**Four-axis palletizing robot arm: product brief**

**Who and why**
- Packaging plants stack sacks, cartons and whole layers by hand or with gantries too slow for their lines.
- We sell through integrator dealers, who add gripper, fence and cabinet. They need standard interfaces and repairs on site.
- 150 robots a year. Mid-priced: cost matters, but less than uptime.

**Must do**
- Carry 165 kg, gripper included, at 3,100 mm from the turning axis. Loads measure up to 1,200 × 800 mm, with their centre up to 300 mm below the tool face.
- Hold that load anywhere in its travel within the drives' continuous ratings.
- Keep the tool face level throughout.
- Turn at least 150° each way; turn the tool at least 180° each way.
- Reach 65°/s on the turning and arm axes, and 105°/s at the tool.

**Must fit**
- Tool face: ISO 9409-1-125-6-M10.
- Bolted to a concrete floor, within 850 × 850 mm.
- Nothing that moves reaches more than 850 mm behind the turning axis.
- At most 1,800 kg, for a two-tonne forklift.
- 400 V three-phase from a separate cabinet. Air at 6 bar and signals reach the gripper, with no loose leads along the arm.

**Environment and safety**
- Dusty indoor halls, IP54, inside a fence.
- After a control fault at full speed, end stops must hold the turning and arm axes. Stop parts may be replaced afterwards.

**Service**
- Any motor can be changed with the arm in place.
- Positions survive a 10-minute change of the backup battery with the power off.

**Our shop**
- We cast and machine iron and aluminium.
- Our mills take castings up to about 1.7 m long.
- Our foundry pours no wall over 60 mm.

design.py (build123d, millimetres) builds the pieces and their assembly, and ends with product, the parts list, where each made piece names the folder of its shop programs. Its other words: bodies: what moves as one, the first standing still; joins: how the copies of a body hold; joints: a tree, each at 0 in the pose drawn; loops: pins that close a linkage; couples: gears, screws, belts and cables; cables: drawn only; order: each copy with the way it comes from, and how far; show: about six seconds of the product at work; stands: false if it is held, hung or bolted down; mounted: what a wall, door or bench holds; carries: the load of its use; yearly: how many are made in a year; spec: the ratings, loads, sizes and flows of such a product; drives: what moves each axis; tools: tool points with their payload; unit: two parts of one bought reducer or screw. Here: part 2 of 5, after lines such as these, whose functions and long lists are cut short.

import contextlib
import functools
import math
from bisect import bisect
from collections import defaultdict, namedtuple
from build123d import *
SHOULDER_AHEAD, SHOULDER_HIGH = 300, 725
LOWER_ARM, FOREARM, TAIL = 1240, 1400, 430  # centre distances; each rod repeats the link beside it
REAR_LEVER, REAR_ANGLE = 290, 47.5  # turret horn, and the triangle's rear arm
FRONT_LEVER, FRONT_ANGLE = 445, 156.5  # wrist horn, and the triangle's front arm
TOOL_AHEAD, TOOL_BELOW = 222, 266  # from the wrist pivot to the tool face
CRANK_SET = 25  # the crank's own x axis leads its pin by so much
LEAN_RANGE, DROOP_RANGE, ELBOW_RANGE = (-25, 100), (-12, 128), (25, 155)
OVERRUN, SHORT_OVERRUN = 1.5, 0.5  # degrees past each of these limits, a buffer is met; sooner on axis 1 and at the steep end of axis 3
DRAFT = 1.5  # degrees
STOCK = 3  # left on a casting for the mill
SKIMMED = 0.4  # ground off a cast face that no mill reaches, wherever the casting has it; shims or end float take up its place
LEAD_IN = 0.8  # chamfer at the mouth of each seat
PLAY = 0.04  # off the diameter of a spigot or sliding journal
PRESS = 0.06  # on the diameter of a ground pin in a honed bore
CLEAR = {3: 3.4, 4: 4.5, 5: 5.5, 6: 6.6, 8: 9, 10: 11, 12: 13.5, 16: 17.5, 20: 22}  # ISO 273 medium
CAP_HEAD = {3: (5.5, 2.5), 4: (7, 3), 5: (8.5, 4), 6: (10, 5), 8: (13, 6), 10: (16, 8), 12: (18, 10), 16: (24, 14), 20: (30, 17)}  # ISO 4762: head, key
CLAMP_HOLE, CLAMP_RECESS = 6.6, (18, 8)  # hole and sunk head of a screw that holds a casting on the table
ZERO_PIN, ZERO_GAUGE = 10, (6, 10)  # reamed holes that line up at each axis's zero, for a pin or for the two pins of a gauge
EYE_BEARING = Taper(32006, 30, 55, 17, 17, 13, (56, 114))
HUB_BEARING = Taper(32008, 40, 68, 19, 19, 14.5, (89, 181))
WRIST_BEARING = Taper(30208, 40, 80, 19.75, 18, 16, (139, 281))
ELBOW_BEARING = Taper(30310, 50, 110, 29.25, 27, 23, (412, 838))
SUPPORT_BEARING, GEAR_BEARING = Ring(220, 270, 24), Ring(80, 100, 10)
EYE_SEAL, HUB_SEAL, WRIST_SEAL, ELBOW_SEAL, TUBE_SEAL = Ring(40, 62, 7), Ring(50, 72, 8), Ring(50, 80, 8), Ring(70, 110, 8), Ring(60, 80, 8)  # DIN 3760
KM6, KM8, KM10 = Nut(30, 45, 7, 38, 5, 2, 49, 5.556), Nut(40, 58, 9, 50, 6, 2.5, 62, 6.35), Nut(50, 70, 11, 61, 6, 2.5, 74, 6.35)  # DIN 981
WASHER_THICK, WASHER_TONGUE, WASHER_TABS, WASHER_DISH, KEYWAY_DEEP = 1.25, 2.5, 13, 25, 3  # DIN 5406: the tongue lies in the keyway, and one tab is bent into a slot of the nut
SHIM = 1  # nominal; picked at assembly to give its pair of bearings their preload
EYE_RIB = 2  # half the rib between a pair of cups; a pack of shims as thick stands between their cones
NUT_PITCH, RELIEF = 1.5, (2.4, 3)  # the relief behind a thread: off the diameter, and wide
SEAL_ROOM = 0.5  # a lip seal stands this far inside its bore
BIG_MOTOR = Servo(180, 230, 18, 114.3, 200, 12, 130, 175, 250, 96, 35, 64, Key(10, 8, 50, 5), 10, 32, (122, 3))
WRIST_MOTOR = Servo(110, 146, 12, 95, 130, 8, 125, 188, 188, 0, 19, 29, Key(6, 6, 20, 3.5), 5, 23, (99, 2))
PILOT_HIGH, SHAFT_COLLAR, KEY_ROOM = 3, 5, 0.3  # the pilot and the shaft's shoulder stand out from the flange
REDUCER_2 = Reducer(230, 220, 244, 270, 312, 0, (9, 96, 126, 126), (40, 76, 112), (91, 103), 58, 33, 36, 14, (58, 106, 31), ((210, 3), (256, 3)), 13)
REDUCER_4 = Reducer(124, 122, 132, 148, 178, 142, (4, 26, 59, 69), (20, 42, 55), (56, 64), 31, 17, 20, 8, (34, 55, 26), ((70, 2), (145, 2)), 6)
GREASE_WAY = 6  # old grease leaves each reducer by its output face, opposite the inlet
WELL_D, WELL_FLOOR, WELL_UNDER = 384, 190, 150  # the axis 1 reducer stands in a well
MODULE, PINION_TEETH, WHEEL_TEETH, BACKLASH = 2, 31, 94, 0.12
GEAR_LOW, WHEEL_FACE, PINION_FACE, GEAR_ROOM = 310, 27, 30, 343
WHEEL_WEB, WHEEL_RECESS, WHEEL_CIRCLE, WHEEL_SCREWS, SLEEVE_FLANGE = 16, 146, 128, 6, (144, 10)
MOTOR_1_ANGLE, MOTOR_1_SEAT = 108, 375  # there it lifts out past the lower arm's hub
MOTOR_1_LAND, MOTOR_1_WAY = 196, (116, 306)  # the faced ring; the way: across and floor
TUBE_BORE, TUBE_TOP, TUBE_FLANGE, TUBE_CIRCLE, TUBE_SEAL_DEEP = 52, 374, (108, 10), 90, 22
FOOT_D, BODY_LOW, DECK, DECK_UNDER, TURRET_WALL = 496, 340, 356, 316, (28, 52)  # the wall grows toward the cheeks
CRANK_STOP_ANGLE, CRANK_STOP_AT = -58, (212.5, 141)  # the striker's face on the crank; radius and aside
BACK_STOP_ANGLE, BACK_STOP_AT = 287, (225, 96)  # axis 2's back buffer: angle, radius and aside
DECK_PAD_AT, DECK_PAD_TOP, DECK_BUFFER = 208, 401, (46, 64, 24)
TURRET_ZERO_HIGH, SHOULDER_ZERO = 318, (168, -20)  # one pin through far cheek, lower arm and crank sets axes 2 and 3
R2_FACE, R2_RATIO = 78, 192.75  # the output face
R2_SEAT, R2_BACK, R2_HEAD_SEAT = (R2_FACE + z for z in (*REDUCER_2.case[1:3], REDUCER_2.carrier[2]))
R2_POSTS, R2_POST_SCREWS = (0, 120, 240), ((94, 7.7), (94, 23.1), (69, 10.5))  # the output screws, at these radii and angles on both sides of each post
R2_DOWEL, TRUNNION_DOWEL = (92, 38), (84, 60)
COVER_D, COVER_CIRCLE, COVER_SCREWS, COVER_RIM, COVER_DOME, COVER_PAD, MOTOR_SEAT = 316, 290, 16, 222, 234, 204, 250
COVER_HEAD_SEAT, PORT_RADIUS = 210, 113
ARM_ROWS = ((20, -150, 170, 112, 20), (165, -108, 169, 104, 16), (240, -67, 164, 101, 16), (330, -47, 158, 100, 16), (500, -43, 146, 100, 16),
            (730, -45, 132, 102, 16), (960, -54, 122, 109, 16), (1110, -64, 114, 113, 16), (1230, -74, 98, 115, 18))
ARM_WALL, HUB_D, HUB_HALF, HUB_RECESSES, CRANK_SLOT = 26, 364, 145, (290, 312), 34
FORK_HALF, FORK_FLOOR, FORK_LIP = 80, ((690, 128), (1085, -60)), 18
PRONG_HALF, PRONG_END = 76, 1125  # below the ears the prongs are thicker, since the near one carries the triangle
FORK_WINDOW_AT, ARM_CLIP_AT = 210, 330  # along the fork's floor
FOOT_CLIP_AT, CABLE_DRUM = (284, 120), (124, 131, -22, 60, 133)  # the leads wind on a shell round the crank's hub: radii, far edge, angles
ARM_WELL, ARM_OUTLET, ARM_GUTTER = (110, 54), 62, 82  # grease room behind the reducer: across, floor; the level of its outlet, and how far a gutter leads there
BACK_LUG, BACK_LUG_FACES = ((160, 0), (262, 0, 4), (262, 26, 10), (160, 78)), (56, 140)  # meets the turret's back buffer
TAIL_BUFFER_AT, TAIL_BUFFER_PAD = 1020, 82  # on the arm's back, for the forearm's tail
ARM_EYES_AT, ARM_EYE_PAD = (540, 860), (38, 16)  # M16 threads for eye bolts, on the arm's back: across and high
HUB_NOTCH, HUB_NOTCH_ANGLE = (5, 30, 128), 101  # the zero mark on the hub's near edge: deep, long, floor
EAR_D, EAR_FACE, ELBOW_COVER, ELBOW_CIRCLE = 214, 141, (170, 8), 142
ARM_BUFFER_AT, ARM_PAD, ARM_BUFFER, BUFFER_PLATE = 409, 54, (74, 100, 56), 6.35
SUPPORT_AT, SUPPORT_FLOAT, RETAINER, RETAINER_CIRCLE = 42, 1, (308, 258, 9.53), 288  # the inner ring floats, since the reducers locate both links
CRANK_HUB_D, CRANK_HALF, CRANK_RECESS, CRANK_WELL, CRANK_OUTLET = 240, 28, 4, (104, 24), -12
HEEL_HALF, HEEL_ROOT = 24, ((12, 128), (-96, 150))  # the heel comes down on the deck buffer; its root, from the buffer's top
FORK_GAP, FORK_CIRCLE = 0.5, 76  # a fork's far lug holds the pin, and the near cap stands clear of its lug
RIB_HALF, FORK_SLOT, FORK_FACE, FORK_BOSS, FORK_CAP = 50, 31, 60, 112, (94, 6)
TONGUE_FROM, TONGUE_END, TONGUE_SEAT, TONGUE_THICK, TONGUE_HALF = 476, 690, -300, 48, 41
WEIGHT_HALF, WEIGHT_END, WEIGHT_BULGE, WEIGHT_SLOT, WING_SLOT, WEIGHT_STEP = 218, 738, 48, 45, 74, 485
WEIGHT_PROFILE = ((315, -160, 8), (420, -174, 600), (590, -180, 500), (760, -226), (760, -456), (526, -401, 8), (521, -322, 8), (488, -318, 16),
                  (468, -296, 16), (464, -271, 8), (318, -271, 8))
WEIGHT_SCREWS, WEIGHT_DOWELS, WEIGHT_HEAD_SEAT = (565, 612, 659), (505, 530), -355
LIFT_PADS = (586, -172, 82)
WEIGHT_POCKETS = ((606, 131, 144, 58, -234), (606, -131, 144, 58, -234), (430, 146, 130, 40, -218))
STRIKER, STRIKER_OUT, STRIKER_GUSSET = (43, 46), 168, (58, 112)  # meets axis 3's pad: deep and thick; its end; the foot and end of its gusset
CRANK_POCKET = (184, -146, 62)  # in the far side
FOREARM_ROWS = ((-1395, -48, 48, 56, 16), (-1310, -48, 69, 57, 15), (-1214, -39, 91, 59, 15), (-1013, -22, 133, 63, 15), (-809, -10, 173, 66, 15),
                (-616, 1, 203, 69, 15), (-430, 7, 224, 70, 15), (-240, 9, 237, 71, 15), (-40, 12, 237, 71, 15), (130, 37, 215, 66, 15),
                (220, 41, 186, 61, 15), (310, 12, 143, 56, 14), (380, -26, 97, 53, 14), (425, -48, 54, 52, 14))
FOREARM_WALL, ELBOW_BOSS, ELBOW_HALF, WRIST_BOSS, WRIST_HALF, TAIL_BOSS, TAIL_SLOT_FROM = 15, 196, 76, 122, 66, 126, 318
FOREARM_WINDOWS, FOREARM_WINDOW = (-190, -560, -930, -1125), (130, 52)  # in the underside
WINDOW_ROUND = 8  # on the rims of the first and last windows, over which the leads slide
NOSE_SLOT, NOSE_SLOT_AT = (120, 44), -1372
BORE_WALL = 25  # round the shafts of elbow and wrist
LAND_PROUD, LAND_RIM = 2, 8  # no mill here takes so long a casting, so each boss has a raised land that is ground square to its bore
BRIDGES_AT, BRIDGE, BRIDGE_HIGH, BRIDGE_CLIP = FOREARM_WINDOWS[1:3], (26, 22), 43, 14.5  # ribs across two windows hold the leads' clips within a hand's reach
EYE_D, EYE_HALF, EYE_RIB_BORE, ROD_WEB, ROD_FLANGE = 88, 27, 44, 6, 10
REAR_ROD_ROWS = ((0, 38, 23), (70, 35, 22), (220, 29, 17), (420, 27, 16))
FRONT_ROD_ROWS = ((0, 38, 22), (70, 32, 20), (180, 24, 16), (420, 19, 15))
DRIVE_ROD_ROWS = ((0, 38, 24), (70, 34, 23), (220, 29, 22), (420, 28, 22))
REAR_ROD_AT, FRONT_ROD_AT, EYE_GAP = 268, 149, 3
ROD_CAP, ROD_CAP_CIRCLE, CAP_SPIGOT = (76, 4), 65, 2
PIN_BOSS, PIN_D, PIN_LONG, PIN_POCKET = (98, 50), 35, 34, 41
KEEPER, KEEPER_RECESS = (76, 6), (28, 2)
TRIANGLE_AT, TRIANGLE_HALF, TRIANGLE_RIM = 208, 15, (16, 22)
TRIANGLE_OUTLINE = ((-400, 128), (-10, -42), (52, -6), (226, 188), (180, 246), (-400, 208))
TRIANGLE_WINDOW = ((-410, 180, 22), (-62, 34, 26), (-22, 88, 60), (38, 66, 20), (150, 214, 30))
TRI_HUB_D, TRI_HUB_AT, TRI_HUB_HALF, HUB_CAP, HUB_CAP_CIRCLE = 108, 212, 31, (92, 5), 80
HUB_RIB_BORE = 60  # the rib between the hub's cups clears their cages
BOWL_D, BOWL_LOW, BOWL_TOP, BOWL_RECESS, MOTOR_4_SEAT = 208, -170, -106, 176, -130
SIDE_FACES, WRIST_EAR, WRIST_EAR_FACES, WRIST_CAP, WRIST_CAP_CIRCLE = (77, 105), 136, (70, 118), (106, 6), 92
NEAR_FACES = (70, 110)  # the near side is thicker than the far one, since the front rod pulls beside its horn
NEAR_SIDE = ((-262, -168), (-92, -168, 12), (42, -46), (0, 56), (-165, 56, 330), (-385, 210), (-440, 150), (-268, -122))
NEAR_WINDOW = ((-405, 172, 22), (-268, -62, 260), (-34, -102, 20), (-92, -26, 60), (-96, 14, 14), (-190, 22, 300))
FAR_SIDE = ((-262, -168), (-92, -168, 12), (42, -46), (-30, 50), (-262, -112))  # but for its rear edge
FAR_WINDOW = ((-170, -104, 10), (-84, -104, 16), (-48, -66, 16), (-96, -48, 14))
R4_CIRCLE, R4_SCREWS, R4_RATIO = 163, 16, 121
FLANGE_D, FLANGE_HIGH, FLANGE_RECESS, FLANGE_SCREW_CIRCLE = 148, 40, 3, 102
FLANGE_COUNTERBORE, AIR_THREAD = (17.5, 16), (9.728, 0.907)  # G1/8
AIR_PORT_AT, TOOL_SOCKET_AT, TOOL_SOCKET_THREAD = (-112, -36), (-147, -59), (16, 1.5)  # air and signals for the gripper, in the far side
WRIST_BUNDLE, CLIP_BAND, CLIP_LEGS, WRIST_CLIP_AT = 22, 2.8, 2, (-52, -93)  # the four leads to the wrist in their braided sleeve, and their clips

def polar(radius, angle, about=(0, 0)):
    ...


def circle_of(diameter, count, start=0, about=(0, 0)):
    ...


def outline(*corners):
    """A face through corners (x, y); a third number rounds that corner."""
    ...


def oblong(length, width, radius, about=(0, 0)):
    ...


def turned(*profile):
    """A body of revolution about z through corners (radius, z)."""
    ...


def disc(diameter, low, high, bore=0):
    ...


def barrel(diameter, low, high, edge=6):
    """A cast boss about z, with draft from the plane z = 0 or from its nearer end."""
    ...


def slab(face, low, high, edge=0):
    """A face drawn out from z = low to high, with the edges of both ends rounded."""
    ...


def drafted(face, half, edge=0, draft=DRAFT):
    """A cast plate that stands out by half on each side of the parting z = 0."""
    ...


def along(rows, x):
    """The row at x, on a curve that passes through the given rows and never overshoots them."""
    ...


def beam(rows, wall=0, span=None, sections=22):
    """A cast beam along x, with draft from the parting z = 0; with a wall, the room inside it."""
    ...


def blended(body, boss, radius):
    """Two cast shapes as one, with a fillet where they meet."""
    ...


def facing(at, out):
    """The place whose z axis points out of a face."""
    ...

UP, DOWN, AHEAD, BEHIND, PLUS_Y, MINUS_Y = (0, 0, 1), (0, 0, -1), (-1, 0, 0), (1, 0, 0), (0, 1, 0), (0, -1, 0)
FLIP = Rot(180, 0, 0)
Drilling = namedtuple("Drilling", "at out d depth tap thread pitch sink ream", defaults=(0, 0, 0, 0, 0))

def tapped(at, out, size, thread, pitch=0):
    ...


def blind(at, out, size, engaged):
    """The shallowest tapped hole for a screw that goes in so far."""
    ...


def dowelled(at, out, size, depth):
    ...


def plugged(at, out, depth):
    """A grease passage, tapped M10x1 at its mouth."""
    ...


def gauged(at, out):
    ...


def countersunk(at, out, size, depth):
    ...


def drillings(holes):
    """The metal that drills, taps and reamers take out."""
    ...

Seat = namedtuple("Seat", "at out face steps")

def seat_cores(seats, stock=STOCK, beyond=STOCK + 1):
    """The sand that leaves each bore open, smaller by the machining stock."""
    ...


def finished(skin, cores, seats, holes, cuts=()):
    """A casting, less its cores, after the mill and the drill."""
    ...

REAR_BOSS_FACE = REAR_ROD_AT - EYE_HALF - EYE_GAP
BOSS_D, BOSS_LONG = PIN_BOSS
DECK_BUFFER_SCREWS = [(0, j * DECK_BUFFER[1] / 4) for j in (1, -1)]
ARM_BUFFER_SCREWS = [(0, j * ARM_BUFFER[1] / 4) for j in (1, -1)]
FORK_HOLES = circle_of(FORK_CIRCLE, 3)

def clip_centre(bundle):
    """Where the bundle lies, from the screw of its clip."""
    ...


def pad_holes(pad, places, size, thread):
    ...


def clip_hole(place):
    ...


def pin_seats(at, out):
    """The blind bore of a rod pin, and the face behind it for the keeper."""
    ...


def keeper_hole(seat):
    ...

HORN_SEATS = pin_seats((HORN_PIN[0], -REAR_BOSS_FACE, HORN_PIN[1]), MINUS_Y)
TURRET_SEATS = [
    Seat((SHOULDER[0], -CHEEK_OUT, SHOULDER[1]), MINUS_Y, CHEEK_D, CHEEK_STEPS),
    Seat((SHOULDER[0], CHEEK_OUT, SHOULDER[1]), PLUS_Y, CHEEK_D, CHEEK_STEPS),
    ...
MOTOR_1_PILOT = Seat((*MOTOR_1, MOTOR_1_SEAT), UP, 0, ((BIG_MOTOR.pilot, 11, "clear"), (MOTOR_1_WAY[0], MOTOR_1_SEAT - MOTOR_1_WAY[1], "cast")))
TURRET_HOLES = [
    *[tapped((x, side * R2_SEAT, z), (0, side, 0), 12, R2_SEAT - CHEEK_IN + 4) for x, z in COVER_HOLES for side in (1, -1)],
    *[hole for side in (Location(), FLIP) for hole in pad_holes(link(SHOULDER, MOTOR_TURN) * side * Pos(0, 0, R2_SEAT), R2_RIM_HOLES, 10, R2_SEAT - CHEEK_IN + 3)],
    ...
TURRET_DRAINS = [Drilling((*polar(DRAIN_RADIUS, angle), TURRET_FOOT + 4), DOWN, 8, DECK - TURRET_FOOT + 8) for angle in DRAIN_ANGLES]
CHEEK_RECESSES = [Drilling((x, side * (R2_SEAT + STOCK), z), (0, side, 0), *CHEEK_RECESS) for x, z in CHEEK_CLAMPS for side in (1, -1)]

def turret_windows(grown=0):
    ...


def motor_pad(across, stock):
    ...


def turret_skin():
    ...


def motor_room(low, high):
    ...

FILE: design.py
@functools.cache
def turret_cores():
    gear_room = disc(MODULE * WHEEL_TEETH + 20, DECK_UNDER - 5, GEAR_ROOM - STOCK)
    round_motor = motor_room(MOTOR_1_SEAT - STOCK, 640) - motor_pad(BIG_MOTOR.corner + 4, SKIMMED) - motor_pad(MOTOR_1_LAND, STOCK)
    return [*turret_windows(), gear_room, round_motor, *seat_cores([*TURRET_SEATS, MOTOR_1_PILOT, HORN_SEATS[1]])]


def make_turret():
    return finished(turret_skin(), turret_cores(), [*TURRET_SEATS, MOTOR_1_PILOT, HORN_SEATS[1]], TURRET_HOLES + TURRET_DRAINS + CHEEK_RECESSES,
                    [motor_room(MOTOR_1_SEAT, MOTOR_1_SEAT + STOCK + 1)])


# ================================================================ motor cover, drawn from its seat on the reducer
COVER_TOP = MOTOR_SEAT - R2_BACK
COVER_PORT_TOP = COVER_TOP - 5
COVER_PORTS = [(side * PORT_RADIUS, 0) for side in (-1, 1)]
COVER_SEATS = [
    Seat((0, 0, COVER_TOP), UP, 0, ((BIG_MOTOR.pilot, COVER_TOP - 4, "fit"),)),
    Seat((0, 0, 0), DOWN, COVER_D + 10, ((2 * PORT_RADIUS + 18, 8, "cast"),)),
]
COVER_BORES = [Seat((x, y, COVER_RIM - R2_BACK), UP, 0, ((CAP_HEAD[12][0] + 1, COVER_RIM - COVER_HEAD_SEAT, "clear"),)) for x, y in circle_of(COVER_CIRCLE, COVER_SCREWS)]
COVER_DRILLINGS = [
    *[Drilling((*bore.at[:2], COVER_HEAD_SEAT - R2_BACK), UP, CLEAR[12], COVER_HEAD_SEAT - R2_BACK + 1) for bore in COVER_BORES],
    *[tapped((x, y, COVER_TOP), UP, 12, 20) for x, y in circle_of(BIG_MOTOR.circle, 4, 45)],
    *[plugged((x, y, COVER_PORT_TOP), UP, COVER_PORT_TOP - 7) for x, y in COVER_PORTS],
]


@functools.cache
def cover_skin():
    rim, dome = COVER_RIM - R2_BACK, COVER_DOME - R2_BACK
    with BuildPart() as cover:
        add(turned((0, -STOCK), (COVER_D / 2 + STOCK, -STOCK), (COVER_D / 2 + STOCK - 0.6, rim), (COVER_CIRCLE / 2 - 12, rim, 3), (COVER_CIRCLE / 2 - 16, dome, 5), (0, dome)))
        extrude(Pos(0, 0, dome - 2) * oblong(COVER_PAD, COVER_PAD, 42), amount=COVER_TOP + STOCK - dome + 2, taper=8)
        add([Pos(x, y) * turned((0, dome - 2), (15, dome - 2), (13, COVER_PORT_TOP, 2), (0, COVER_PORT_TOP)) for x, y in COVER_PORTS])
    return cover.part


def make_motor_cover():
    cuts = [disc(COVER_D + 20, -STOCK - 1, COVER_TOP, COVER_D - 2 * PLAY), disc(COVER_D, COVER_TOP, COVER_TOP + STOCK + 1)]
    return finished(cover_skin(), seat_cores(COVER_SEATS), COVER_SEATS + COVER_BORES, COVER_DRILLINGS, cuts)


# ================================================================ lower arm
R2_OUTPUT_HOLES = [polar(radius, post + side * angle) for post in R2_POSTS for radius, angle in R2_POST_SCREWS for side in (1, -1)]
ELBOW_HOLES = circle_of(ELBOW_CIRCLE, 8, 22.5)
EAR_STEPS = ((ELBOW_BEARING.od, EAR_FACE - FORK_HALF - 2, "hone"), (ELBOW_SEAL.bore + 14, EAR_FACE - FORK_HALF + 1, "clear"))
RETAINER_AT = SUPPORT_AT + SUPPORT_BEARING.width
FORK_RUN = Vector(*FORK_FLOOR[1]) - Vector(*FORK_FLOOR[0])
FORK_PLANE = Plane(origin=(*FORK_FLOOR[0], 0), x_dir=FORK_RUN, z_dir=(-FORK_RUN.Y, FORK_RUN.X, 0))
ARM_CLIP = FORK_PLANE.location * Pos(ARM_CLIP_AT, -clip_centre(WRIST_BUNDLE)[0]) * Rot(0, 0, 90)
FOOT_CLIP = Plane(origin=(*FOOT_CLIP_AT, -clip_centre(WRIST_BUNDLE)[0]), x_dir=UP, z_dir=MINUS_Y).location
TAIL_PAD = Plane(origin=(TAIL_BUFFER_AT, -TAIL_BUFFER_PAD, 0), x_dir=UP, z_dir=MINUS_Y).location
ARM_EYES = [(x, along(ARM_ROWS, x)[1] - ARM_EYE_PAD[1], 0) for x in ARM_EYES_AT]
ARM_PORT = facing((ARM_OUTLET * math.tan(math.radians(DRAFT)) - HUB_D / 2, 0, ARM_OUTLET), AHEAD)
BACK_LUG_PLAN = Rot(0, 0, BACK_STOP_ANGLE - 90 - LEAN_RANGE[0] + OVERRUN) * outline(*BACK_LUG)
ARM_SEATS = [
    Seat((0, 0, HUB_HALF), UP, HUB_D, ((HUB_RECESSES[0], HUB_HALF - R2_FACE - 6, "clear"), (REDUCER_2.output, HUB_HALF - R2_FACE, "hone"), (ARM_WELL[0], HUB_HALF - ARM_WELL[1], "cast"))),
    Seat((0, 0, -HUB_HALF), DOWN, HUB_D, ((HUB_RECESSES[1], HUB_HALF - RETAINER_AT, "clear"), (SUPPORT_BEARING.od, HUB_HALF - SUPPORT_AT, "hone"),
                                          (RETAINER[1], HUB_HALF - CRANK_SLOT + 1, "cast"))),
    Seat((LOWER_ARM, 0, EAR_FACE), UP, EAR_D, EAR_STEPS),
    Seat((LOWER_ARM, 0, -EAR_FACE), DOWN, EAR_D, EAR_STEPS),
]
EAR_CLAMPS = [(LOWER_ARM + x, y) for x, y in ELBOW_HOLES[::2]]
ARM_HOLES = [
    *[blind((x, y, R2_FACE), UP, 16, 28) for x, y in R2_OUTPUT_HOLES],
    dowelled((*polar(*R2_DOWEL), R2_FACE), UP, 10, 16),
    *[tapped((x, y, -RETAINER_AT), DOWN, 8, 14) for x, y in circle_of(RETAINER_CIRCLE, 8, 22.5)],
    *[tapped((LOWER_ARM + x, y, side * EAR_FACE), (0, 0, side), 8, 26) for x, y in ELBOW_HOLES for side in (1, -1)],
    *[tapped((ARM_BUFFER_AT + x, -ARM_PAD, z), MINUS_Y, 10, 18) for x, z in ARM_BUFFER_SCREWS],
    *pad_holes(TAIL_PAD, DECK_BUFFER_SCREWS, 8, 18),
    *[tapped(at, MINUS_Y, 16, 28) for at in ARM_EYES],
    plugged((0, 0, ARM_WELL[1]), UP, ARM_WELL[1] - CRANK_SLOT + 1),
    plugged(tuple(ARM_PORT.position), AHEAD, HUB_D / 2 - ARM_GUTTER + 2),
    dowelled((*polar(SHOULDER_ZERO[0], SHOULDER_ZERO[1] - 90), -HUB_HALF), DOWN, ZERO_PIN, HUB_HALF - CRANK_SLOT + 1),
    *map(clip_hole, (FOOT_CLIP, ARM_CLIP)),
]
ARM_CLAMP_HOLES = [
    *[Drilling((x, y, side * (EAR_FACE + STOCK)), (0, 0, side), *CLAMP_RECESS) for x, y in EAR_CLAMPS for side in (1, -1)],
    *[Drilling((x, y, side * EAR_FACE), (0, 0, side), 6.8, EAR_FACE - FORK_HALF + 1) for x, y in EAR_CLAMPS for side in (1, -1)],
]


@functools.cache
def arm_skin():
    with BuildPart() as arm:
        column = blended(beam(ARM_ROWS), barrel(HUB_D, -HUB_HALF - STOCK, HUB_HALF + STOCK, 9), 24)
        add(blended(column, Pos(LOWER_ARM, 0) * barrel(EAR_D + 6, -EAR_FACE - STOCK, EAR_FACE + STOCK, 10), 14))
        add(Plane.XZ * slab(oblong(ARM_BUFFER[0] + 6, ARM_BUFFER[1] + 6, 8, (ARM_BUFFER_AT, 0)), ARM_PAD - 20, ARM_PAD))
        add(drafted(oblong(DECK_BUFFER[1] + 8, 44, 5, (TAIL_BUFFER_AT, 22 - TAIL_BUFFER_PAD)), DECK_BUFFER[0] / 2 + 3, draft=0.5))
        extrude(Pos(0, 0, BACK_LUG_FACES[0]) * BACK_LUG_PLAN, amount=BACK_LUG_FACES[1] - BACK_LUG_FACES[0], taper=DRAFT)
        across, high = ARM_EYE_PAD
        add([drafted(oblong(across + 4, 2 * high, 4, (x, y + high)), across / 2, draft=0.5) for x, y, _ in ARM_EYES])
        deep, long, floor = HUB_NOTCH
        radius = HUB_D / 2 - floor * math.tan(math.radians(DRAFT))
        notch = outline((radius - deep, 0), (radius + deep, 0), (radius + deep, long), (radius - deep / 2, long))
        extrude(Rot(0, 0, HUB_NOTCH_ANGLE) * Pos(0, 0, floor) * notch, amount=HUB_HALF - floor + 2 * STOCK, taper=-DRAFT, mode=Mode.SUBTRACT)
    return arm.part


@functools.cache
def arm_cores():
    floor, end = FORK_PLANE, FORK_FLOOR[1][0]
    with BuildPart() as fork:
        add(floor * slab(oblong(1100, 2 * PRONG_HALF, 0, (350, 0)), 0, 500))
        fillet(fork.edges().filter_by(Axis(floor.origin, floor.x_dir)), 12)
        add(Plane.XZ * slab(oblong(200, 2 * PRONG_HALF - 2, 12, (end - FORK_LIP + 100, 0)), 0, 200))
        add(Plane.XZ * slab(oblong(300, 2 * FORK_HALF, 12, (PRONG_END + 142, 0)), -200, 200))
    with BuildPart() as room:
        add(beam(ARM_ROWS, ARM_WALL, (HUB_D / 2 - 12, end), 14))
        split(bisect_by=floor.offset(-ARM_WALL), keep=Keep.BOTTOM)
        add(floor * slab(oblong(150, 64, 31, (FORK_WINDOW_AT, 0)), -ARM_WALL - 14, 10))  # the harness leaves here
        add(slab(outline((-HUB_D, -HUB_D), (300, -HUB_D), (300, 20), (200, 136, 40), (-10, 158), (-10, HUB_D), (-HUB_D, HUB_D)), -CRANK_SLOT, CRANK_SLOT))
        add(Plane.XZ * slab(oblong(112, 2 * CRANK_SLOT - 12, CRANK_SLOT - 7, (-28, 0)), -HUB_D, -120))  # the slot ends as a keyhole in front
        add(Plane.XZ * slab(oblong(100, 2 * CRANK_SLOT - 2, CRANK_SLOT - 1, (FOOT_CLIP_AT[0], 0)), 0, HUB_D))
        inner, outer, edge, start, stop = CABLE_DRUM
        shell = Plane.XZ * outline((inner, edge, 3), (outer, edge, 3), (outer, CRANK_SLOT + 1), (inner, CRANK_SLOT + 1))
        add(Rot(0, 0, start) * Solid.revolve(shell, stop - start, Axis.Z), mode=Mode.SUBTRACT)
        nose = (outer - inner) / 2 + 1  # a bead rounds off the end that the leads run over
        add(Pos(*polar(inner + nose - 0.5, stop)) * turned((0, edge - 1), (nose, edge - 1, 3), (nose, CRANK_SLOT + 1), (0, CRANK_SLOT + 1)), mode=Mode.SUBTRACT)
        add(FOOT_CLIP * slab(oblong(50, 26, 8, (-10, 0)), -ARM_WALL, 0), mode=Mode.SUBTRACT)
    gutter = slab(oblong(ARM_GUTTER, 24, 8, (-ARM_GUTTER / 2, 0)), ARM_WELL[1], R2_FACE + 2 * STOCK)
    return [fork.part, room.part, gutter, *seat_cores(ARM_SEATS)]


def make_lower_arm():
    return finished(arm_skin(), arm_cores(), ARM_SEATS, ARM_HOLES + ARM_CLAMP_HOLES)


# ================================================================ crank and counterweight
CRANK_EYE = polar(TAIL, -CRANK_SET)
FORK_PIN_D = EYE_SEAL.bore
CRANK_SEATS = [
    Seat((0, 0, -CRANK_HALF), DOWN, CRANK_HUB_D, ((SUPPORT_BEARING.bore, CRANK_RECESS, "hone"), (*CRANK_WELL, "cast"))),
    *[Seat((*CRANK_EYE, side * FORK_FACE), (0, 0, side), FORK_BOSS, ((FORK_PIN_D, FORK_FACE - FORK_SLOT + 1, "hone"),)) for side in (1, -1)],
]
CRANK_PLUGS = [(0, y, CRANK_HALF) for y in (35, -35)]  # they shut the holes that held it on the table
CRANK_PORT = facing((-CRANK_HUB_D / 2, 0, CRANK_OUTLET), AHEAD)

CRANK_HOLES = [
    *[blind((x, y, CRANK_RECESS - CRANK_HALF), DOWN, 16, 34) for x, y in R2_OUTPUT_HOLES],
    *[plugged(at, UP, 2 * CRANK_HALF - CRANK_WELL[1] + 1) for at in CRANK_PLUGS],
    plugged(tuple(CRANK_PORT.position), AHEAD, (CRANK_HUB_D - CRANK_WELL[0]) / 2 + 1),
    *[blind((CRANK_EYE[0] + x, CRANK_EYE[1] + y, -FORK_FACE), DOWN, 5, 8) for x, y in FORK_HOLES],
    dowelled((*polar(SHOULDER_ZERO[0], SHOULDER_ZERO[1] - CRANK_SET), 2 - CRANK_HALF), DOWN, ZERO_PIN, 16),
    dowelled((*polar(TRUNNION_DOWEL[0], -TRUNNION_DOWEL[1]), CRANK_RECESS - CRANK_HALF), DOWN, 10, 16),
    *[tapped((x, TONGUE_SEAT, 0), MINUS_Y, 20, TONGUE_THICK + 5) for x in WEIGHT_SCREWS],
    dowelled((WEIGHT_DOWELS[1], TONGUE_SEAT, 0), MINUS_Y, 12, 16),
]
CRANK_CLAMP_HOLES = [
    *[Drilling(at, UP, 8, 2 * CRANK_HALF) for at in CRANK_PLUGS],
    Drilling((WEIGHT_DOWELS[0], TONGUE_SEAT + TONGUE_THICK / 2, TONGUE_HALF), UP, 9, 2 * TONGUE_HALF + 1),
]


@functools.cache
def crank_skin():
    top = TONGUE_SEAT + TONGUE_THICK
    with BuildPart() as crank:
        add(barrel(CRANK_HUB_D, -CRANK_HALF - STOCK, CRANK_HALF))
        add(drafted(outline((-30, -108, 10), (38, -140, 60), (85, -225, 8), (150, -196, 60), (250, -205, 10), (250, -106, 10), (135, -92, 60), (60, 60, 10)), CRANK_HALF - 2, 4))
        add(drafted(outline((118, -172, 12), (300, -222, 200), (410, -290, 80), (466, -290, 8), (466, -190, 30), (430, -120, 30), (200, -96, 14)), RIB_HALF, 5))
        add(drafted(outline((440, top, 6), (440, TONGUE_SEAT - STOCK, 6), (TONGUE_END, TONGUE_SEAT - STOCK, 6), (TONGUE_END, top, 14)), TONGUE_HALF, 3))
        add(Pos(*CRANK_EYE) * barrel(FORK_BOSS, -FORK_FACE - STOCK, FORK_FACE + STOCK))
        heel = outline((-DECK_BUFFER[0] / 2, 0, 4), (DECK_BUFFER[0] / 2, 0, 4), *HEEL_ROOT)
        add(Rot(0, 0, OVERRUN - DROOP_RANGE[0] - CRANK_SET) * Pos(DECK_PAD_AT + SHOULDER_AHEAD, DECK_PAD_TOP + DECK_BUFFER[2] - SHOULDER_HIGH) * drafted(heel, HEEL_HALF))
        (deep, thick), (radius, aside), (foot, end), slope = STRIKER, CRANK_STOP_AT, STRIKER_GUSSET, math.tan(math.radians(1))
        inner, outer, face = radius - deep / 2, radius + deep / 2, aside * slope
        with Locations(Rot(0, 0, CRANK_STOP_ANGLE)):
            add(extrude(outline((inner, face, 5), (outer, face, 5), (outer - 4, face - thick, 8), (inner - 4, face - thick, 8)), amount=-STRIKER_OUT, taper=1, mode=Mode.PRIVATE))
            add(Solid.make_loft([Pos(0, 0, -z) * oblong(deep - 6 - 2 * z * slope, 2 * ahead + 20, 4, (radius, -10)).outer_wire() for z, ahead in ((0, foot), (end, -1))], ruled=True)
                & slab(oblong(2 * deep, 2 * foot + 20, 0, (radius, foot)), -end, 0))
        x, y, across = CRANK_POCKET
        add(Pos(x, y) * turned((0, 0), (across / 2 - 3, 0, 8), (across / 2, -RIB_HALF - 1), (0, -RIB_HALF - 1)), mode=Mode.SUBTRACT)
    return crank.part


@functools.cache
def crank_cores():
    slot = outline((228, -60), (240, -160, 30), (370, -240, 60), (520, -240), (520, -60))
    return [slab(slot, -FORK_SLOT, FORK_SLOT, 6), *seat_cores(CRANK_SEATS)]


def make_crank():
    seat = slab(oblong(TONGUE_END, 20, 8, (TONGUE_FROM + TONGUE_END / 2, TONGUE_SEAT - 10)), -RIB_HALF, RIB_HALF)
    return finished(crank_skin(), crank_cores(), CRANK_SEATS, CRANK_HOLES + CRANK_CLAMP_HOLES, [seat])


WEIGHT_PAD = (WEIGHT_DOWELS[1] - 14, TONGUE_END - 6, 28)  # the seat in the slot: from, to, half width
HEAD_PAD = (WEIGHT_SCREWS[-1] - WEIGHT_SCREWS[0] + 38, 38)  # under the screws' heads
WEIGHT_HOLES = [
    *[Drilling((x, TONGUE_SEAT, 0), PLUS_Y, CLEAR[20], TONGUE_SEAT - WEIGHT_HEAD_SEAT + 1) for x in WEIGHT_SCREWS],
    dowelled((WEIGHT_DOWELS[1], TONGUE_SEAT, 0), PLUS_Y, 12, 16),
    *[tapped((*LIFT_PADS[:2], side * LIFT_PADS[2]), PLUS_Y, 16, 30) for side in (1, -1)],
]


@functools.cache
def weight_skin():
    with BuildPart() as weight:
        add(slab(outline(*WEIGHT_PROFILE), -WEIGHT_HALF, WEIGHT_HALF))
        with BuildSketch(Plane.XZ):  # the outer end is an arc in plan
            with BuildLine():
                side = WEIGHT_HALF + 1
                ThreePointArc((WEIGHT_END - WEIGHT_BULGE, -side), (WEIGHT_END, 0), (WEIGHT_END - WEIGHT_BULGE, side))
                Polyline((WEIGHT_END - WEIGHT_BULGE, side), (0, side), (0, -side), (WEIGHT_END - WEIGHT_BULGE, -side))
            make_face()
        extrude(amount=WEIGHT_END, mode=Mode.INTERSECT)
        end = weight.faces().sort_by(Axis.X)[-1]
        fillet([*end.edges(), *weight.faces().sort_by(Axis.Z)[0].edges(), *weight.faces().sort_by(Axis.Z)[-1].edges()], 6)
        add(slab(oblong(400, 600, 0, (WEIGHT_STEP - 200, -300)), -WEIGHT_HALF - 1, WING_SLOT), mode=Mode.SUBTRACT)  # only the near side has a wing
        add([Plane.XZ * slab(oblong(40, 40, 7, (LIFT_PADS[0], side * LIFT_PADS[2])), -LIFT_PADS[1], 30 - LIFT_PADS[1]) for side in (1, -1)])
    return weight.part


@functools.cache
def weight_cores():
    with BuildPart() as slot:
        add(slab(oblong(400, 200, 0, (WEIGHT_END - 100, TONGUE_SEAT + 96)), -WEIGHT_SLOT, WEIGHT_SLOT))
        start, end, half = WEIGHT_PAD
        add(slab(oblong(end - start, 20, 0, ((start + end) / 2, TONGUE_SEAT + SKIMMED - 10)), -half, half), mode=Mode.SUBTRACT)
    with BuildPart() as pocket:
        add(Plane.XZ * slab(oblong(HEAD_PAD[0] + 16, 86, 16, (WEIGHT_SCREWS[1], 0)), -WEIGHT_HEAD_SEAT - 3, 470))
        add(Plane.XZ * slab(oblong(*HEAD_PAD, 6, (WEIGHT_SCREWS[1], 0)), 0, SKIMMED - WEIGHT_HEAD_SEAT), mode=Mode.SUBTRACT)
    wells = [Plane.XZ * slab(oblong(long, wide, 18, (x, z)), -floor, 470) for x, z, long, wide, floor in WEIGHT_POCKETS]
    return [slot.part, pocket.part, *wells]


def make_counterweight():
    start, end, half = WEIGHT_PAD
    seat = slab(oblong(end - start + 4, 8, 0, ((start + end) / 2, TONGUE_SEAT + 4)), -half - 1, half + 1)
    heads = Plane.XZ * slab(oblong(HEAD_PAD[0] + 2, HEAD_PAD[1] + 2, 0, (WEIGHT_SCREWS[1], 0)), -WEIGHT_HEAD_SEAT, 2 - WEIGHT_HEAD_SEAT)
    return finished(weight_skin(), weight_cores(), [], WEIGHT_HOLES, [seat, heads])


# ================================================================ forearm
# Each pivot is bored in line from one jig and honed to H7, and the nuts clamp the casting's own lands between the spacers.
# At the peak of axis 1, 4,600 N m tilt the elbow's shaft: 24 MPa at the ends of its bore.
Pivot = namedtuple("Pivot", "x boss half land bore inside")  # inside: where the bore ends, from the middle plane
FOREARM_PIVOTS = (Pivot(0, ELBOW_BOSS, ELBOW_HALF, ELBOW_SEAL.bore + LAND_RIM, ELBOW_BEARING.bore, 0),
                  Pivot(-FOREARM, WRIST_BOSS, WRIST_HALF, WRIST_SEAL.bore + LAND_RIM, WRIST_BEARING.bore, 0),
                  Pivot(TAIL, TAIL_BOSS, FORK_FACE, FORK_CAP[0] + LAND_RIM, FORK_PIN_D, FORK_SLOT))
FOREARM_SEATS = [Seat((pivot.x, 0, side * pivot.half), (0, 0, side), pivot.land + 2, ((pivot.bore, pivot.half - pivot.inside + 1, "hone"),))
                 for pivot in FOREARM_PIVOTS for side in (1, -1)]
FOREARM_CLIPS = [Plane(origin=(x, along(FOREARM_ROWS, x)[1] + BRIDGE_HIGH, BRIDGE_CLIP), x_dir=UP, z_dir=MINUS_Y).location for x in BRIDGES_AT]
TAIL_STRIKER = Rot(0, 0, ELBOW_RANGE[1] + OVERRUN) * Pos(TAIL_BUFFER_AT - LOWER_ARM, -TAIL_BUFFER_PAD - DECK_BUFFER[2])  # the middle of its face
FOREARM_HOLES = [*map(clip_hole, FOREARM_CLIPS), *[blind((TAIL + x, y, -FORK_FACE), DOWN, 5, 12) for x, y in FORK_HOLES]]


@functools.cache
def forearm_skin():
    forearm = beam(FOREARM_ROWS, sections=36)
    for x, boss, half, land, *_ in FOREARM_PIVOTS:
        forearm = blended(forearm, Pos(x, 0) * barrel(boss, LAND_PROUD - half, half - LAND_PROUD, 2), 2)
        forearm += [Pos(x, 0) * side * barrel(land, half - 2 * LAND_PROUD, half + SKIMMED, 1) for side in (Location(), FLIP)]
    long = DECK_BUFFER[1]
    striker = outline((-long / 2, 0, 4), (-long / 2 - 5, -33), (long / 2 + 5, -21), (long / 2, 0, 4))  # meets the buffer on the lower arm's back
    return forearm + TAIL_STRIKER * drafted(striker, DECK_BUFFER[0] / 2)


@functools.cache
def forearm_cores():
    with BuildPart() as room:
        add(beam(FOREARM_ROWS, FOREARM_WALL, (WRIST_BOSS / 2 - FOREARM + 8, TAIL_SLOT_FROM - 26), 30))
        add(barrel(ELBOW_BOSS - 2 * FOREARM_WALL, 32 - ELBOW_HALF, ELBOW_HALF - 32, 10))
        add(disc(ELBOW_BEARING.bore + 2 * BORE_WALL, -ELBOW_HALF, ELBOW_HALF), mode=Mode.SUBTRACT)
        add([Plane.XZ * slab(oblong(*FOREARM_WINDOW, FOREARM_WINDOW[1] / 2, (x, 0)), -along(FOREARM_ROWS, x)[1] - 2 * FOREARM_WALL - 8, 80) for x in FOREARM_WINDOWS])
        (long, wide), rim = FOREARM_WINDOW, WINDOW_ROUND
        mouth, inside, outside = (oblong(long + 2 * grown, wide + 2 * grown, wide / 2 + grown) for grown in (rim + 1, 0.5, 3 * rim))
        rounding = Plane.XZ * (slab(mouth, -rim - 5, rim + 5) - slab(Face(outside.outer_wire(), [inside.outer_wire()]), -rim - 1, rim + 1, rim))
        for x in (FOREARM_WINDOWS[0], FOREARM_WINDOWS[-1]):
            front, middle, rear = (along(FOREARM_ROWS, x + run)[1] for run in (-long / 2, 0, long / 2))
            add(Pos(x, middle + FOREARM_WALL / 2) * Rot(0, 0, math.degrees(math.atan2(rear - front, long))) * rounding)
        add(Plane.XZ * slab(oblong(*NOSE_SLOT, NOSE_SLOT[1] / 2, (NOSE_SLOT_AT, 0)), -110, -10))
        add(Pos(-FOREARM, 0) * disc(WRIST_BEARING.bore + 2 * BORE_WALL, -WRIST_HALF, WRIST_HALF), mode=Mode.SUBTRACT)
        add([Pos(clip.position.X, clip.position.Y) * slab(oblong(*BRIDGE, 4, (0, BRIDGE[1] / 2)), -ELBOW_HALF, ELBOW_HALF) for clip in FOREARM_CLIPS], mode=Mode.SUBTRACT)
    slot = Plane.XZ * slab(oblong(300, 2 * FORK_SLOT, 10, (TAIL_SLOT_FROM + 150, 0)), -200, 100)
    return [room.part, slot, *seat_cores(FOREARM_SEATS)]


def make_forearm():
    return finished(forearm_skin(), forearm_cores(), FOREARM_SEATS, FOREARM_HOLES)


# ================================================================ rods
Rod = namedtuple("Rod", "length rows seals")  # seals: for each eye, the sides that take a lip seal; the other side takes a cap
REAR_ROD = Rod(LOWER_ARM, REAR_ROD_ROWS, ((-1,), (-1,)))
FRONT_ROD = Rod(FOREARM, FRONT_ROD_ROWS, ((-1,), (1,)))
DRIVE_ROD = Rod(LOWER_ARM, DRIVE_ROD_ROWS, ((1, -1), (1, -1)))
ROD_CAP_HOLES = circle_of(ROD_CAP_CIRCLE, 4, 45)
NIPPLE_ANGLE = 90


def rod_rows(rod):
    rows = [(x, -deep, deep, half, 6) for x, deep, half in rod.rows]
    return rows + [(rod.length - x, *rest) for x, *rest in reversed(rows)]


def rod_seats(rod):
    bearing = ((EYE_BEARING.od, EYE_HALF - EYE_RIB, "hone"), (EYE_RIB_BORE - 2, EYE_HALF - EYE_RIB - STOCK, "cast"))
    return [Seat((x, 0, side * EYE_HALF), (0, 0, side), EYE_D, (((EYE_SEAL.od, EYE_SEAL.width + SEAL_ROOM, "fit"),) if side in sealed else ()) + bearing)
            for x, sealed in zip((0, rod.length), rod.seals) for side in (1, -1)]


def rod_holes(rod):
    holes = []
    for x, sealed in zip((0, rod.length), rod.seals):
        holes.append(Drilling((x, 0, EYE_RIB + STOCK), UP, EYE_RIB_BORE, 2 * (EYE_RIB + STOCK) + 1))
        holes += [tapped((x + i, j, side * EYE_HALF), (0, 0, side), 4, 10) for side in (1, -1) if side not in sealed for i, j in ROD_CAP_HOLES]
        if rod is FRONT_ROD:
            way = polar(1, NIPPLE_ANGLE)
            holes.append(tapped((*polar(EYE_D / 2, NIPPLE_ANGLE, (x, 0)), 0), (*way, 0), 6, 8))
            holes.append(Drilling(holes[-1].at, holes[-1].out, 3, (EYE_D - EYE_RIB_BORE) / 2 + 1))
    return holes


@functools.cache
def rod_skin(rod):
    rows = rod_rows(rod)
    stations = [EYE_D - 18 + (rod.length - 2 * EYE_D + 36) * k / 14 for k in range(15)]
    flank = [(x, along(rows, x)[2] - ROD_FLANGE - 2) for x in stations]
    flank = [(*point, 8 if point in (flank[0], flank[-1]) else 0) for point in flank]
    channel = outline(*flank, *[(x, -y, corner) for x, y, corner in reversed(flank)])
    first_eye, second_eye = (Pos(x, 0) * barrel(EYE_D, -EYE_HALF - STOCK, EYE_HALF + STOCK, 5) for x in (0, rod.length))
    with BuildPart() as casting:
        add(blended(blended(beam(rows, sections=29), first_eye, 3), second_eye, 3))
        extrude(Pos(0, 0, ROD_WEB) * channel, amount=EYE_HALF, taper=-6, mode=Mode.SUBTRACT)
        extrude(FLIP * Pos(0, 0, ROD_WEB) * channel, amount=EYE_HALF, taper=-6, mode=Mode.SUBTRACT)
    return casting.part


def make_rod(rod):
    return finished(rod_skin(rod), seat_cores(rod_seats(rod)), rod_seats(rod), rod_holes(rod))


def make_rear_rod():
    return make_rod(REAR_ROD)


def make_front_rod():
    return make_rod(FRONT_ROD)


def make_drive_rod():
    return make_rod(DRIVE_ROD)


# ================================================================ elbow triangle, drawn about its own parting
TRI_REAR, TRI_FRONT = polar(REAR_LEVER, REAR_ANGLE), polar(FRONT_LEVER, FRONT_ANGLE)
TRI_HUB = TRI_HUB_AT - TRIANGLE_AT
TRI_REAR_FACE, TRI_FRONT_FACE = REAR_BOSS_FACE - TRIANGLE_AT, FRONT_ROD_AT + EYE_HALF + EYE_GAP - TRIANGLE_AT
HUB_CAP_HOLES = circle_of(HUB_CAP_CIRCLE, 4, 45)
HUB_STEPS = ((HUB_BEARING.od, TRI_HUB_HALF - EYE_RIB, "hone"), (HUB_RIB_BORE, TRI_HUB_HALF + EYE_RIB + 1, "clear"))
TRIANGLE_SEATS = [
    *pin_seats((*TRI_REAR, TRI_REAR_FACE), UP),
    *pin_seats((*TRI_FRONT, TRI_FRONT_FACE), DOWN),
    Seat((0, 0, TRI_HUB + TRI_HUB_HALF), UP, TRI_HUB_D, HUB_STEPS),
    Seat((0, 0, TRI_HUB - TRI_HUB_HALF), DOWN, TRI_HUB_D, ((HUB_SEAL.od, HUB_SEAL.width + SEAL_ROOM, "fit"), *HUB_STEPS)),
]
TRIANGLE_HOLES = [keeper_hole(TRIANGLE_SEATS[1]), keeper_hole(TRIANGLE_SEATS[3]), *[tapped((x, y, TRI_HUB + TRI_HUB_HALF), UP, 4, 10) for x, y in HUB_CAP_HOLES]]


@functools.cache
def triangle_skin():
    (x0, y0), (x1, y1) = TRIANGLE_OUTLINE[-1], TRIANGLE_OUTLINE[-2]
    rim = Pos((x0 + x1) / 2, (y0 + y1) / 2) * Rot(0, 0, math.degrees(math.atan2(y1 - y0, x1 - x0))) * oblong(math.dist((x0, y0), (x1, y1)), TRIANGLE_RIM[0], 6)
    with BuildPart() as triangle:
        add(drafted(outline(*[(*corner, 8) for corner in TRIANGLE_OUTLINE]), TRIANGLE_HALF, draft=3))
        extrude(outline(*TRIANGLE_WINDOW), amount=TRIANGLE_HALF + 1, both=True, taper=-3, mode=Mode.SUBTRACT)
        fillet([*triangle.faces().sort_by(Axis.Z)[0].edges(), *triangle.faces().sort_by(Axis.Z)[-1].edges()], 4)
        add(drafted(rim, TRIANGLE_RIM[1], 4))
        add(blended(barrel(TRI_HUB_D + 26, -TRIANGLE_RIM[1] + 3, TRIANGLE_RIM[1] - 3), barrel(TRI_HUB_D, TRI_HUB - TRI_HUB_HALF - STOCK, TRI_HUB + TRI_HUB_HALF + STOCK), 5))
        add(Pos(*TRI_REAR) * barrel(BOSS_D, TRI_REAR_FACE - BOSS_LONG - STOCK, TRI_REAR_FACE + STOCK))
        add(Pos(*TRI_FRONT) * barrel(BOSS_D, TRI_FRONT_FACE - STOCK, TRI_FRONT_FACE + BOSS_LONG + STOCK))
    return triangle.part


def make_triangle():
    return finished(triangle_skin(), seat_cores(TRIANGLE_SEATS), TRIANGLE_SEATS, TRIANGLE_HOLES)


# ================================================================ wrist body
BOWL = Plane(origin=(-TOOL_AHEAD, 0, 0), x_dir=BEHIND, z_dir=PLUS_Y)  # upright, on axis 4
WRIST_HORN_FACE = FRONT_ROD_AT - EYE_HALF - EYE_GAP
WRIST_CAP_HOLES = circle_of(WRIST_CAP_CIRCLE, 6)
R4_HOLES = circle_of(R4_CIRCLE, R4_SCREWS, 180 / R4_SCREWS)
WRIST_EAR_STEPS = ((WRIST_BEARING.od, WRIST_EAR_FACES[1] - WRIST_EAR_FACES[0] - 2, "hone"), (WRIST_SEAL.bore + 12, WRIST_EAR_FACES[1] - WRIST_EAR_FACES[0] + 1, "clear"))
WRIST_SEATS = [
    *[Seat((0, 0, side * WRIST_EAR_FACES[1]), (0, 0, side), WRIST_EAR, WRIST_EAR_STEPS) for side in (1, -1)],
    *pin_seats((*TRI_FRONT, WRIST_HORN_FACE), UP),
    Seat((-TOOL_AHEAD, BOWL_LOW, 0), MINUS_Y, REDUCER_4.rim + 8, ((REDUCER_4.pilot, 12, "fit"), (WRIST_MOTOR.pilot, MOTOR_4_SEAT - BOWL_LOW + STOCK + 1, "fit"))),
]
WRIST_PORT = facing(BOWL.from_local_coords((-BOWL_D / 2, 0, BOWL_LOW + 20)), AHEAD)
WRIST_CLIP = Plane(origin=(*WRIST_CLIP_AT, -clip_centre(WRIST_BUNDLE)[0]), x_dir=UP, z_dir=PLUS_Y).location
WRIST_HOLES = [
    *[tapped((x, y, side * WRIST_EAR_FACES[1]), (0, 0, side), 5, 13) for x, y in WRIST_CAP_HOLES for side in (1, -1)],
    *[tapped(tuple(BOWL.from_local_coords((x, y, BOWL_LOW))), MINUS_Y, 6, 20) for x, y in R4_HOLES],
    *[tapped(tuple(BOWL.from_local_coords((x, y, MOTOR_4_SEAT))), PLUS_Y, 8, 15) for x, y in circle_of(WRIST_MOTOR.circle, 4, 45)],
    keeper_hole(WRIST_SEATS[3]),
    plugged(tuple(WRIST_PORT.position), AHEAD, 15),
    Drilling(tuple(WRIST_PORT.position), AHEAD, GREASE_WAY, (BOWL_D - WRIST_MOTOR.pilot) / 2 + 1),
    gauged((-TOOL_AHEAD, BOWL_LOW + 20, -SIDE_FACES[1]), DOWN),
    clip_hole(WRIST_CLIP),
    *[tapped((*at, -SIDE_FACES[1]), DOWN, size, SIDE_FACES[1] - SIDE_FACES[0] + 2.5 * pitch, pitch) for at, (size, pitch) in ((AIR_PORT_AT, AIR_THREAD), (TOOL_SOCKET_AT, TOOL_SOCKET_THREAD))],
]


@functools.cache
def wrist_skin():
    near, far = (slab(Face(outline(*side).outer_wire(), [outline(*window).outer_wire()]), *faces, 5)
                 for side, window, faces in ((NEAR_SIDE, NEAR_WINDOW, NEAR_FACES), (FAR_SIDE, FAR_WINDOW, (-SIDE_FACES[1], -SIDE_FACES[0]))))
    ear = barrel(WRIST_EAR, WRIST_EAR_FACES[0], WRIST_EAR_FACES[1] + STOCK)
    with BuildPart() as wrist:
        add(blended(blended(near, ear, 6), Pos(*TRI_FRONT) * barrel(BOSS_D, WRIST_HORN_FACE - BOSS_LONG - STOCK, WRIST_HORN_FACE + STOCK), 6))
        add(blended(far, FLIP * ear, 6))
        add(slab(outline((-TOOL_AHEAD, -166), (-93, -166, 10), (-38, -108, 6), (-52, -94, 6), (-104, -144, 20), (-TOOL_AHEAD, -144)), -SIDE_FACES[0] - 6, SIDE_FACES[0] + 6))
        add(BOWL * turned((0, BOWL_LOW - STOCK), (REDUCER_4.rim / 2 + 1, BOWL_LOW - STOCK), (REDUCER_4.rim / 2 + 4, BOWL_LOW + 1), (BOWL_D / 2, BOWL_LOW + 1, 6),
                          (BOWL_D / 2, BOWL_TOP, 6), (0, BOWL_TOP)))
        add(WRIST_CLIP * slab(oblong(50, 22, 6, (-10, 0)), -22, 0))
    return wrist.part


@functools.cache
def wrist_cores():
    with BuildPart() as recess:
        add(BOWL * slab(oblong(BOWL_RECESS, 2 * SIDE_FACES[0] - 4, 64), MOTOR_4_SEAT - 2, 0))
        add(BOWL * disc(WRIST_MOTOR.corner, MOTOR_4_SEAT - 3, MOTOR_4_SEAT + STOCK), mode=Mode.SUBTRACT)
    return [recess.part, *seat_cores(WRIST_SEATS)]


def make_wrist_body():
    seat = BOWL * disc(WRIST_MOTOR.corner + 2, MOTOR_4_SEAT, MOTOR_4_SEAT + STOCK + 1)
    return finished(wrist_skin(), wrist_cores(), WRIST_SEATS, WRIST_HOLES, [seat])


# ================================================================ turned pieces; of these only the caps and the flange show
# A step of a turned outline: its diameter, where it ends, what follows the turning tool ("ground", "thread" or "relief"), and the far diameter of a cone.
Step = namedtuple("Step", "d end how cone", defaults=("", 0))
Turning = namedtuple("Turning", "start outer inner holes edge", defaults=((), (), LEAD_IN))


def stepped(start, steps, edge, side=1):
    """The corners (radius, z) of an outer (side 1) or inner (side -1) outline; edges that stand out are chamfered."""
    corners, ends = [], [(step.d / 2, (step.cone or step.d) / 2) for step in steps]
    for k, (step, (first, last)) in enumerate(zip(steps, ends)):
        open_before = first and (k == 0 or side * (first - ends[k - 1][1]) > 2 * edge)
        open_after = last and not step.cone and (k == len(steps) - 1 or side * (last - ends[k + 1][0]) > 2 * edge)
        corners += [(first - side * edge, start), (first, start + edge)] if open_before else [(first, start)]
        corners += [(last, step.end - edge), (last - side * edge, step.end)] if open_after else [(last, step.end)]
        start = step.end
    return [corner for corner, before in zip(corners, [None, *corners]) if corner != before]


def turning(shape, cuts=()):
    with BuildPart() as piece:
        with BuildSketch(Plane.XZ):
            bore = stepped(shape.start, shape.inner or [Step(0, shape.outer[-1].end)], shape.edge, -1)
            with BuildLine():
                Polyline(*stepped(shape.start, shape.outer, shape.edge), *reversed(bore), close=True)
            make_face()
        revolve(axis=Axis.Z)
        for tools in (drillings(shape.holes), list(cuts)):
            if tools:
                add(tools, mode=Mode.SUBTRACT)
    return piece.part


def nut_seat(nut, face):
    """A journal ground to h6, on which the cones slide until they are clamped; a relief; and the thread for a lock nut whose tab washer bears at z = face."""
    return Step(nut.bore, face - 1 - RELIEF[1], "ground"), Step(nut.bore - RELIEF[0], face - 1, "relief"), Step(nut.bore, face + WASHER_THICK + nut.width + 0.5, "thread")


def tab_keyway(nut, face):
    """The keyway for a washer's tongue, from the shaft's end into the relief."""
    long = 2 * nut.width + nut.keyway
    return Plane.YZ * slab(oblong(nut.keyway, long, nut.keyway / 2, (0, face - 0.5 + (long - nut.keyway) / 2)), nut.bore / 2 - KEYWAY_DEEP, nut.bore / 2 + 1)


def shaft(nut, face):
    """A shaft that slides through cones, spacers and forearm; a lock nut at each end clamps them into one."""
    journal, relief, thread = nut_seat(nut, face)
    return Turning(-thread.end, (thread._replace(end=-relief.end), relief._replace(end=-journal.end), journal, relief, thread))


def sleeve(outer, bore, length):
    return Turning(0, (Step(outer, length, "ground"),), (Step(bore, length, "ground"),), edge=0.5)


def cap(size, bore, spigot, room, room_to, screw, places, edge=0.5):
    """A cap on z = 0 with a hollow spigot."""
    across, thick = size
    holes = [countersunk((x, y, thick), UP, screw, thick + 1) for x, y in places]
    return Turning(-spigot, (Step(bore - 2 * PLAY, 0), Step(across, thick)), (Step(room, room_to), Step(0, thick)), holes, edge)


def end_plate(size, spigot):
    """A plate on z = 0 with a short spigot and one sunk screw."""
    return Turning(-spigot[1], (Step(spigot[0], 0), Step(*size)), (), [countersunk((0, 0, size[1]), UP, 10, size[1] + spigot[1] + 1)])


EYE_SPAN, HUB_SPAN = EYE_RIB + EYE_BEARING.width, EYE_RIB + HUB_BEARING.width  # from the middle of a bearing pair to either end
PIN_REACH = EYE_GAP + EYE_HALF  # from a boss to the middle of its rod
FORK_INSIDE = FORK_FACE - CAP_SPIGOT
FORK_TAIL = FORK_INSIDE - 1.5  # the pin ends short, so that its screw clamps sleeve, cones and shims on its shoulder, and not the rollers
SPACER_LONG = 17
ELBOW_CONE_AT, WRIST_CONE_AT = ELBOW_HALF + SPACER_LONG, WRIST_HALF + SPACER_LONG
HUB_ON_TRUNNION = TRI_HUB_AT - EAR_FACE
PIN_NUT_AT, HUB_NUT_AT, ELBOW_NUT_AT, WRIST_NUT_AT = PIN_REACH + EYE_SPAN, HUB_ON_TRUNNION + HUB_SPAN, ELBOW_CONE_AT + ELBOW_BEARING.cone, WRIST_CONE_AT + WRIST_BEARING.cone
TRUNNION_FOOT, TRUNNION_FLANGE = CRANK_HALF - CRANK_RECESS, 70
FLANGE_SCREWS, FLANGE_DOWEL = circle_of(FLANGE_SCREW_CIRCLE, 6, 15), polar(FLANGE_SCREW_CIRCLE / 2, 45)
FLANGE_FLOOR = FLANGE_HIGH - FLANGE_RECESS
PINION_LONG = MOTOR_1_SEAT - SHAFT_COLLAR - GEAR_LOW

ROD_PIN = Turning(-PIN_LONG, (Step(PIN_D + PRESS, 0, "ground"), Step(EYE_SEAL.bore, PIN_REACH - EYE_SPAN, "ground"), *nut_seat(KM6, PIN_NUT_AT)), (),
                  [tapped((0, 0, -PIN_LONG), DOWN, 10, 22)])
FORK_PIN = Turning(-FORK_INSIDE, (Step(FORK_PIN_D - PLAY, -EYE_SPAN, "ground"), Step(EYE_BEARING.bore, FORK_TAIL, "ground")), (),
                   [tapped((0, 0, -FORK_INSIDE), DOWN, 10, 20), tapped((0, 0, FORK_TAIL), UP, 10, 20)])
FORK_SLEEVE = sleeve(FORK_PIN_D - PLAY, EYE_BEARING.bore, FORK_INSIDE + FORK_GAP - EYE_SPAN)
FORK_END = end_plate(FORK_CAP, (FORK_PIN_D - 2 * PLAY, CAP_SPIGOT))
FORK_KEEPER = FORK_END._replace(holes=[*FORK_END.holes, *[countersunk((x, y, FORK_CAP[1]), UP, 5, FORK_CAP[1] + 1) for x, y in FORK_HOLES]])
PIN_KEEPER = end_plate(KEEPER, (KEEPER_RECESS[0] - 4, KEEPER_RECESS[1] - 0.5))._replace(edge=0.5)
EYE_CAP = cap(ROD_CAP, EYE_BEARING.od, CAP_SPIGOT, KM6.od + 3, 2, 4, ROD_CAP_HOLES)

TRIANGLE_CAP = cap(HUB_CAP, HUB_BEARING.od, CAP_SPIGOT, KM8.od + 3, 2.5, 4, HUB_CAP_HOLES)
WRIST_END = cap(WRIST_CAP, WRIST_BEARING.od, WRIST_EAR_FACES[1] - WRIST_CONE_AT - WRIST_BEARING.width - SHIM, WRIST_BEARING.od - 12, -2, 5, WRIST_CAP_HOLES)
ELBOW_END = cap(ELBOW_COVER, ELBOW_BEARING.od, EAR_FACE - ELBOW_CONE_AT - ELBOW_BEARING.width - SHIM, ELBOW_BEARING.od - 16, -2, 8, ELBOW_HOLES, LEAD_IN)
ELBOW_STUB = (Step(112, HUB_ON_TRUNNION - TRI_HUB_HALF - 4, "", 64), Step(HUB_SEAL.bore, HUB_ON_TRUNNION - HUB_SPAN, "ground"), *nut_seat(KM8, HUB_NUT_AT))
TRIANGLE_TRUNNION = ELBOW_END._replace(outer=ELBOW_END.outer + ELBOW_STUB, inner=(ELBOW_END.inner[0], Step(0, ELBOW_STUB[-1].end)))
ELBOW_SHAFT, WRIST_SHAFT = shaft(KM10, ELBOW_NUT_AT), shaft(KM8, WRIST_NUT_AT)
ELBOW_SPACER, WRIST_SPACER = sleeve(ELBOW_SEAL.bore, ELBOW_BEARING.bore + 2 * PLAY, SPACER_LONG), sleeve(WRIST_SEAL.bore, WRIST_BEARING.bore + 2 * PLAY, SPACER_LONG)
GEAR_SPACER = Turning(0, (Step(GEAR_BEARING.bore + 7, GEAR_ROOM - GEAR_LOW - WHEEL_WEB),), (Step(GEAR_BEARING.bore + 0.2, GEAR_ROOM - GEAR_LOW - WHEEL_WEB),), edge=0.3)
CRANK_TRUNNION = Turning(
    TRUNNION_FOOT,
    (Step(SUPPORT_BEARING.bore - 2 * PLAY, SUPPORT_AT - 4, "ground"), Step(SUPPORT_BEARING.bore, RETAINER_AT + SUPPORT_FLOAT, "ground"),
     Step(SUPPORT_BEARING.bore + 14, TRUNNION_FLANGE), Step(REDUCER_2.output + 12, R2_FACE + 6)),
    (Step(0, R2_FACE - 10), Step(110, R2_FACE), Step(REDUCER_2.output + PLAY, R2_FACE + 6)),
    [*[Drilling((x, y, R2_FACE), UP, CLEAR[16], R2_FACE - TRUNNION_FOOT + 1) for x, y in R2_OUTPUT_HOLES],
     Drilling((0, 0, TRUNNION_FOOT), DOWN, GREASE_WAY, R2_FACE - 9 - TRUNNION_FOOT),
     dowelled((*polar(*R2_DOWEL), R2_FACE), UP, 10, 16), dowelled((*polar(*TRUNNION_DOWEL), TRUNNION_FOOT), DOWN, 10, 16)])
TUBE_FOOT = TUBE_SEAL.bore - 2
CABLE_TUBE = Turning(-TUBE_FLANGE[1], (Step(TUBE_FOOT + PRESS + 0.02, 0, "ground"), Step(TUBE_SEAL.bore, TUBE_TOP - WELL_UNDER, "ground")), (Step(TUBE_BORE, TUBE_TOP - WELL_UNDER),),
                     edge=1)
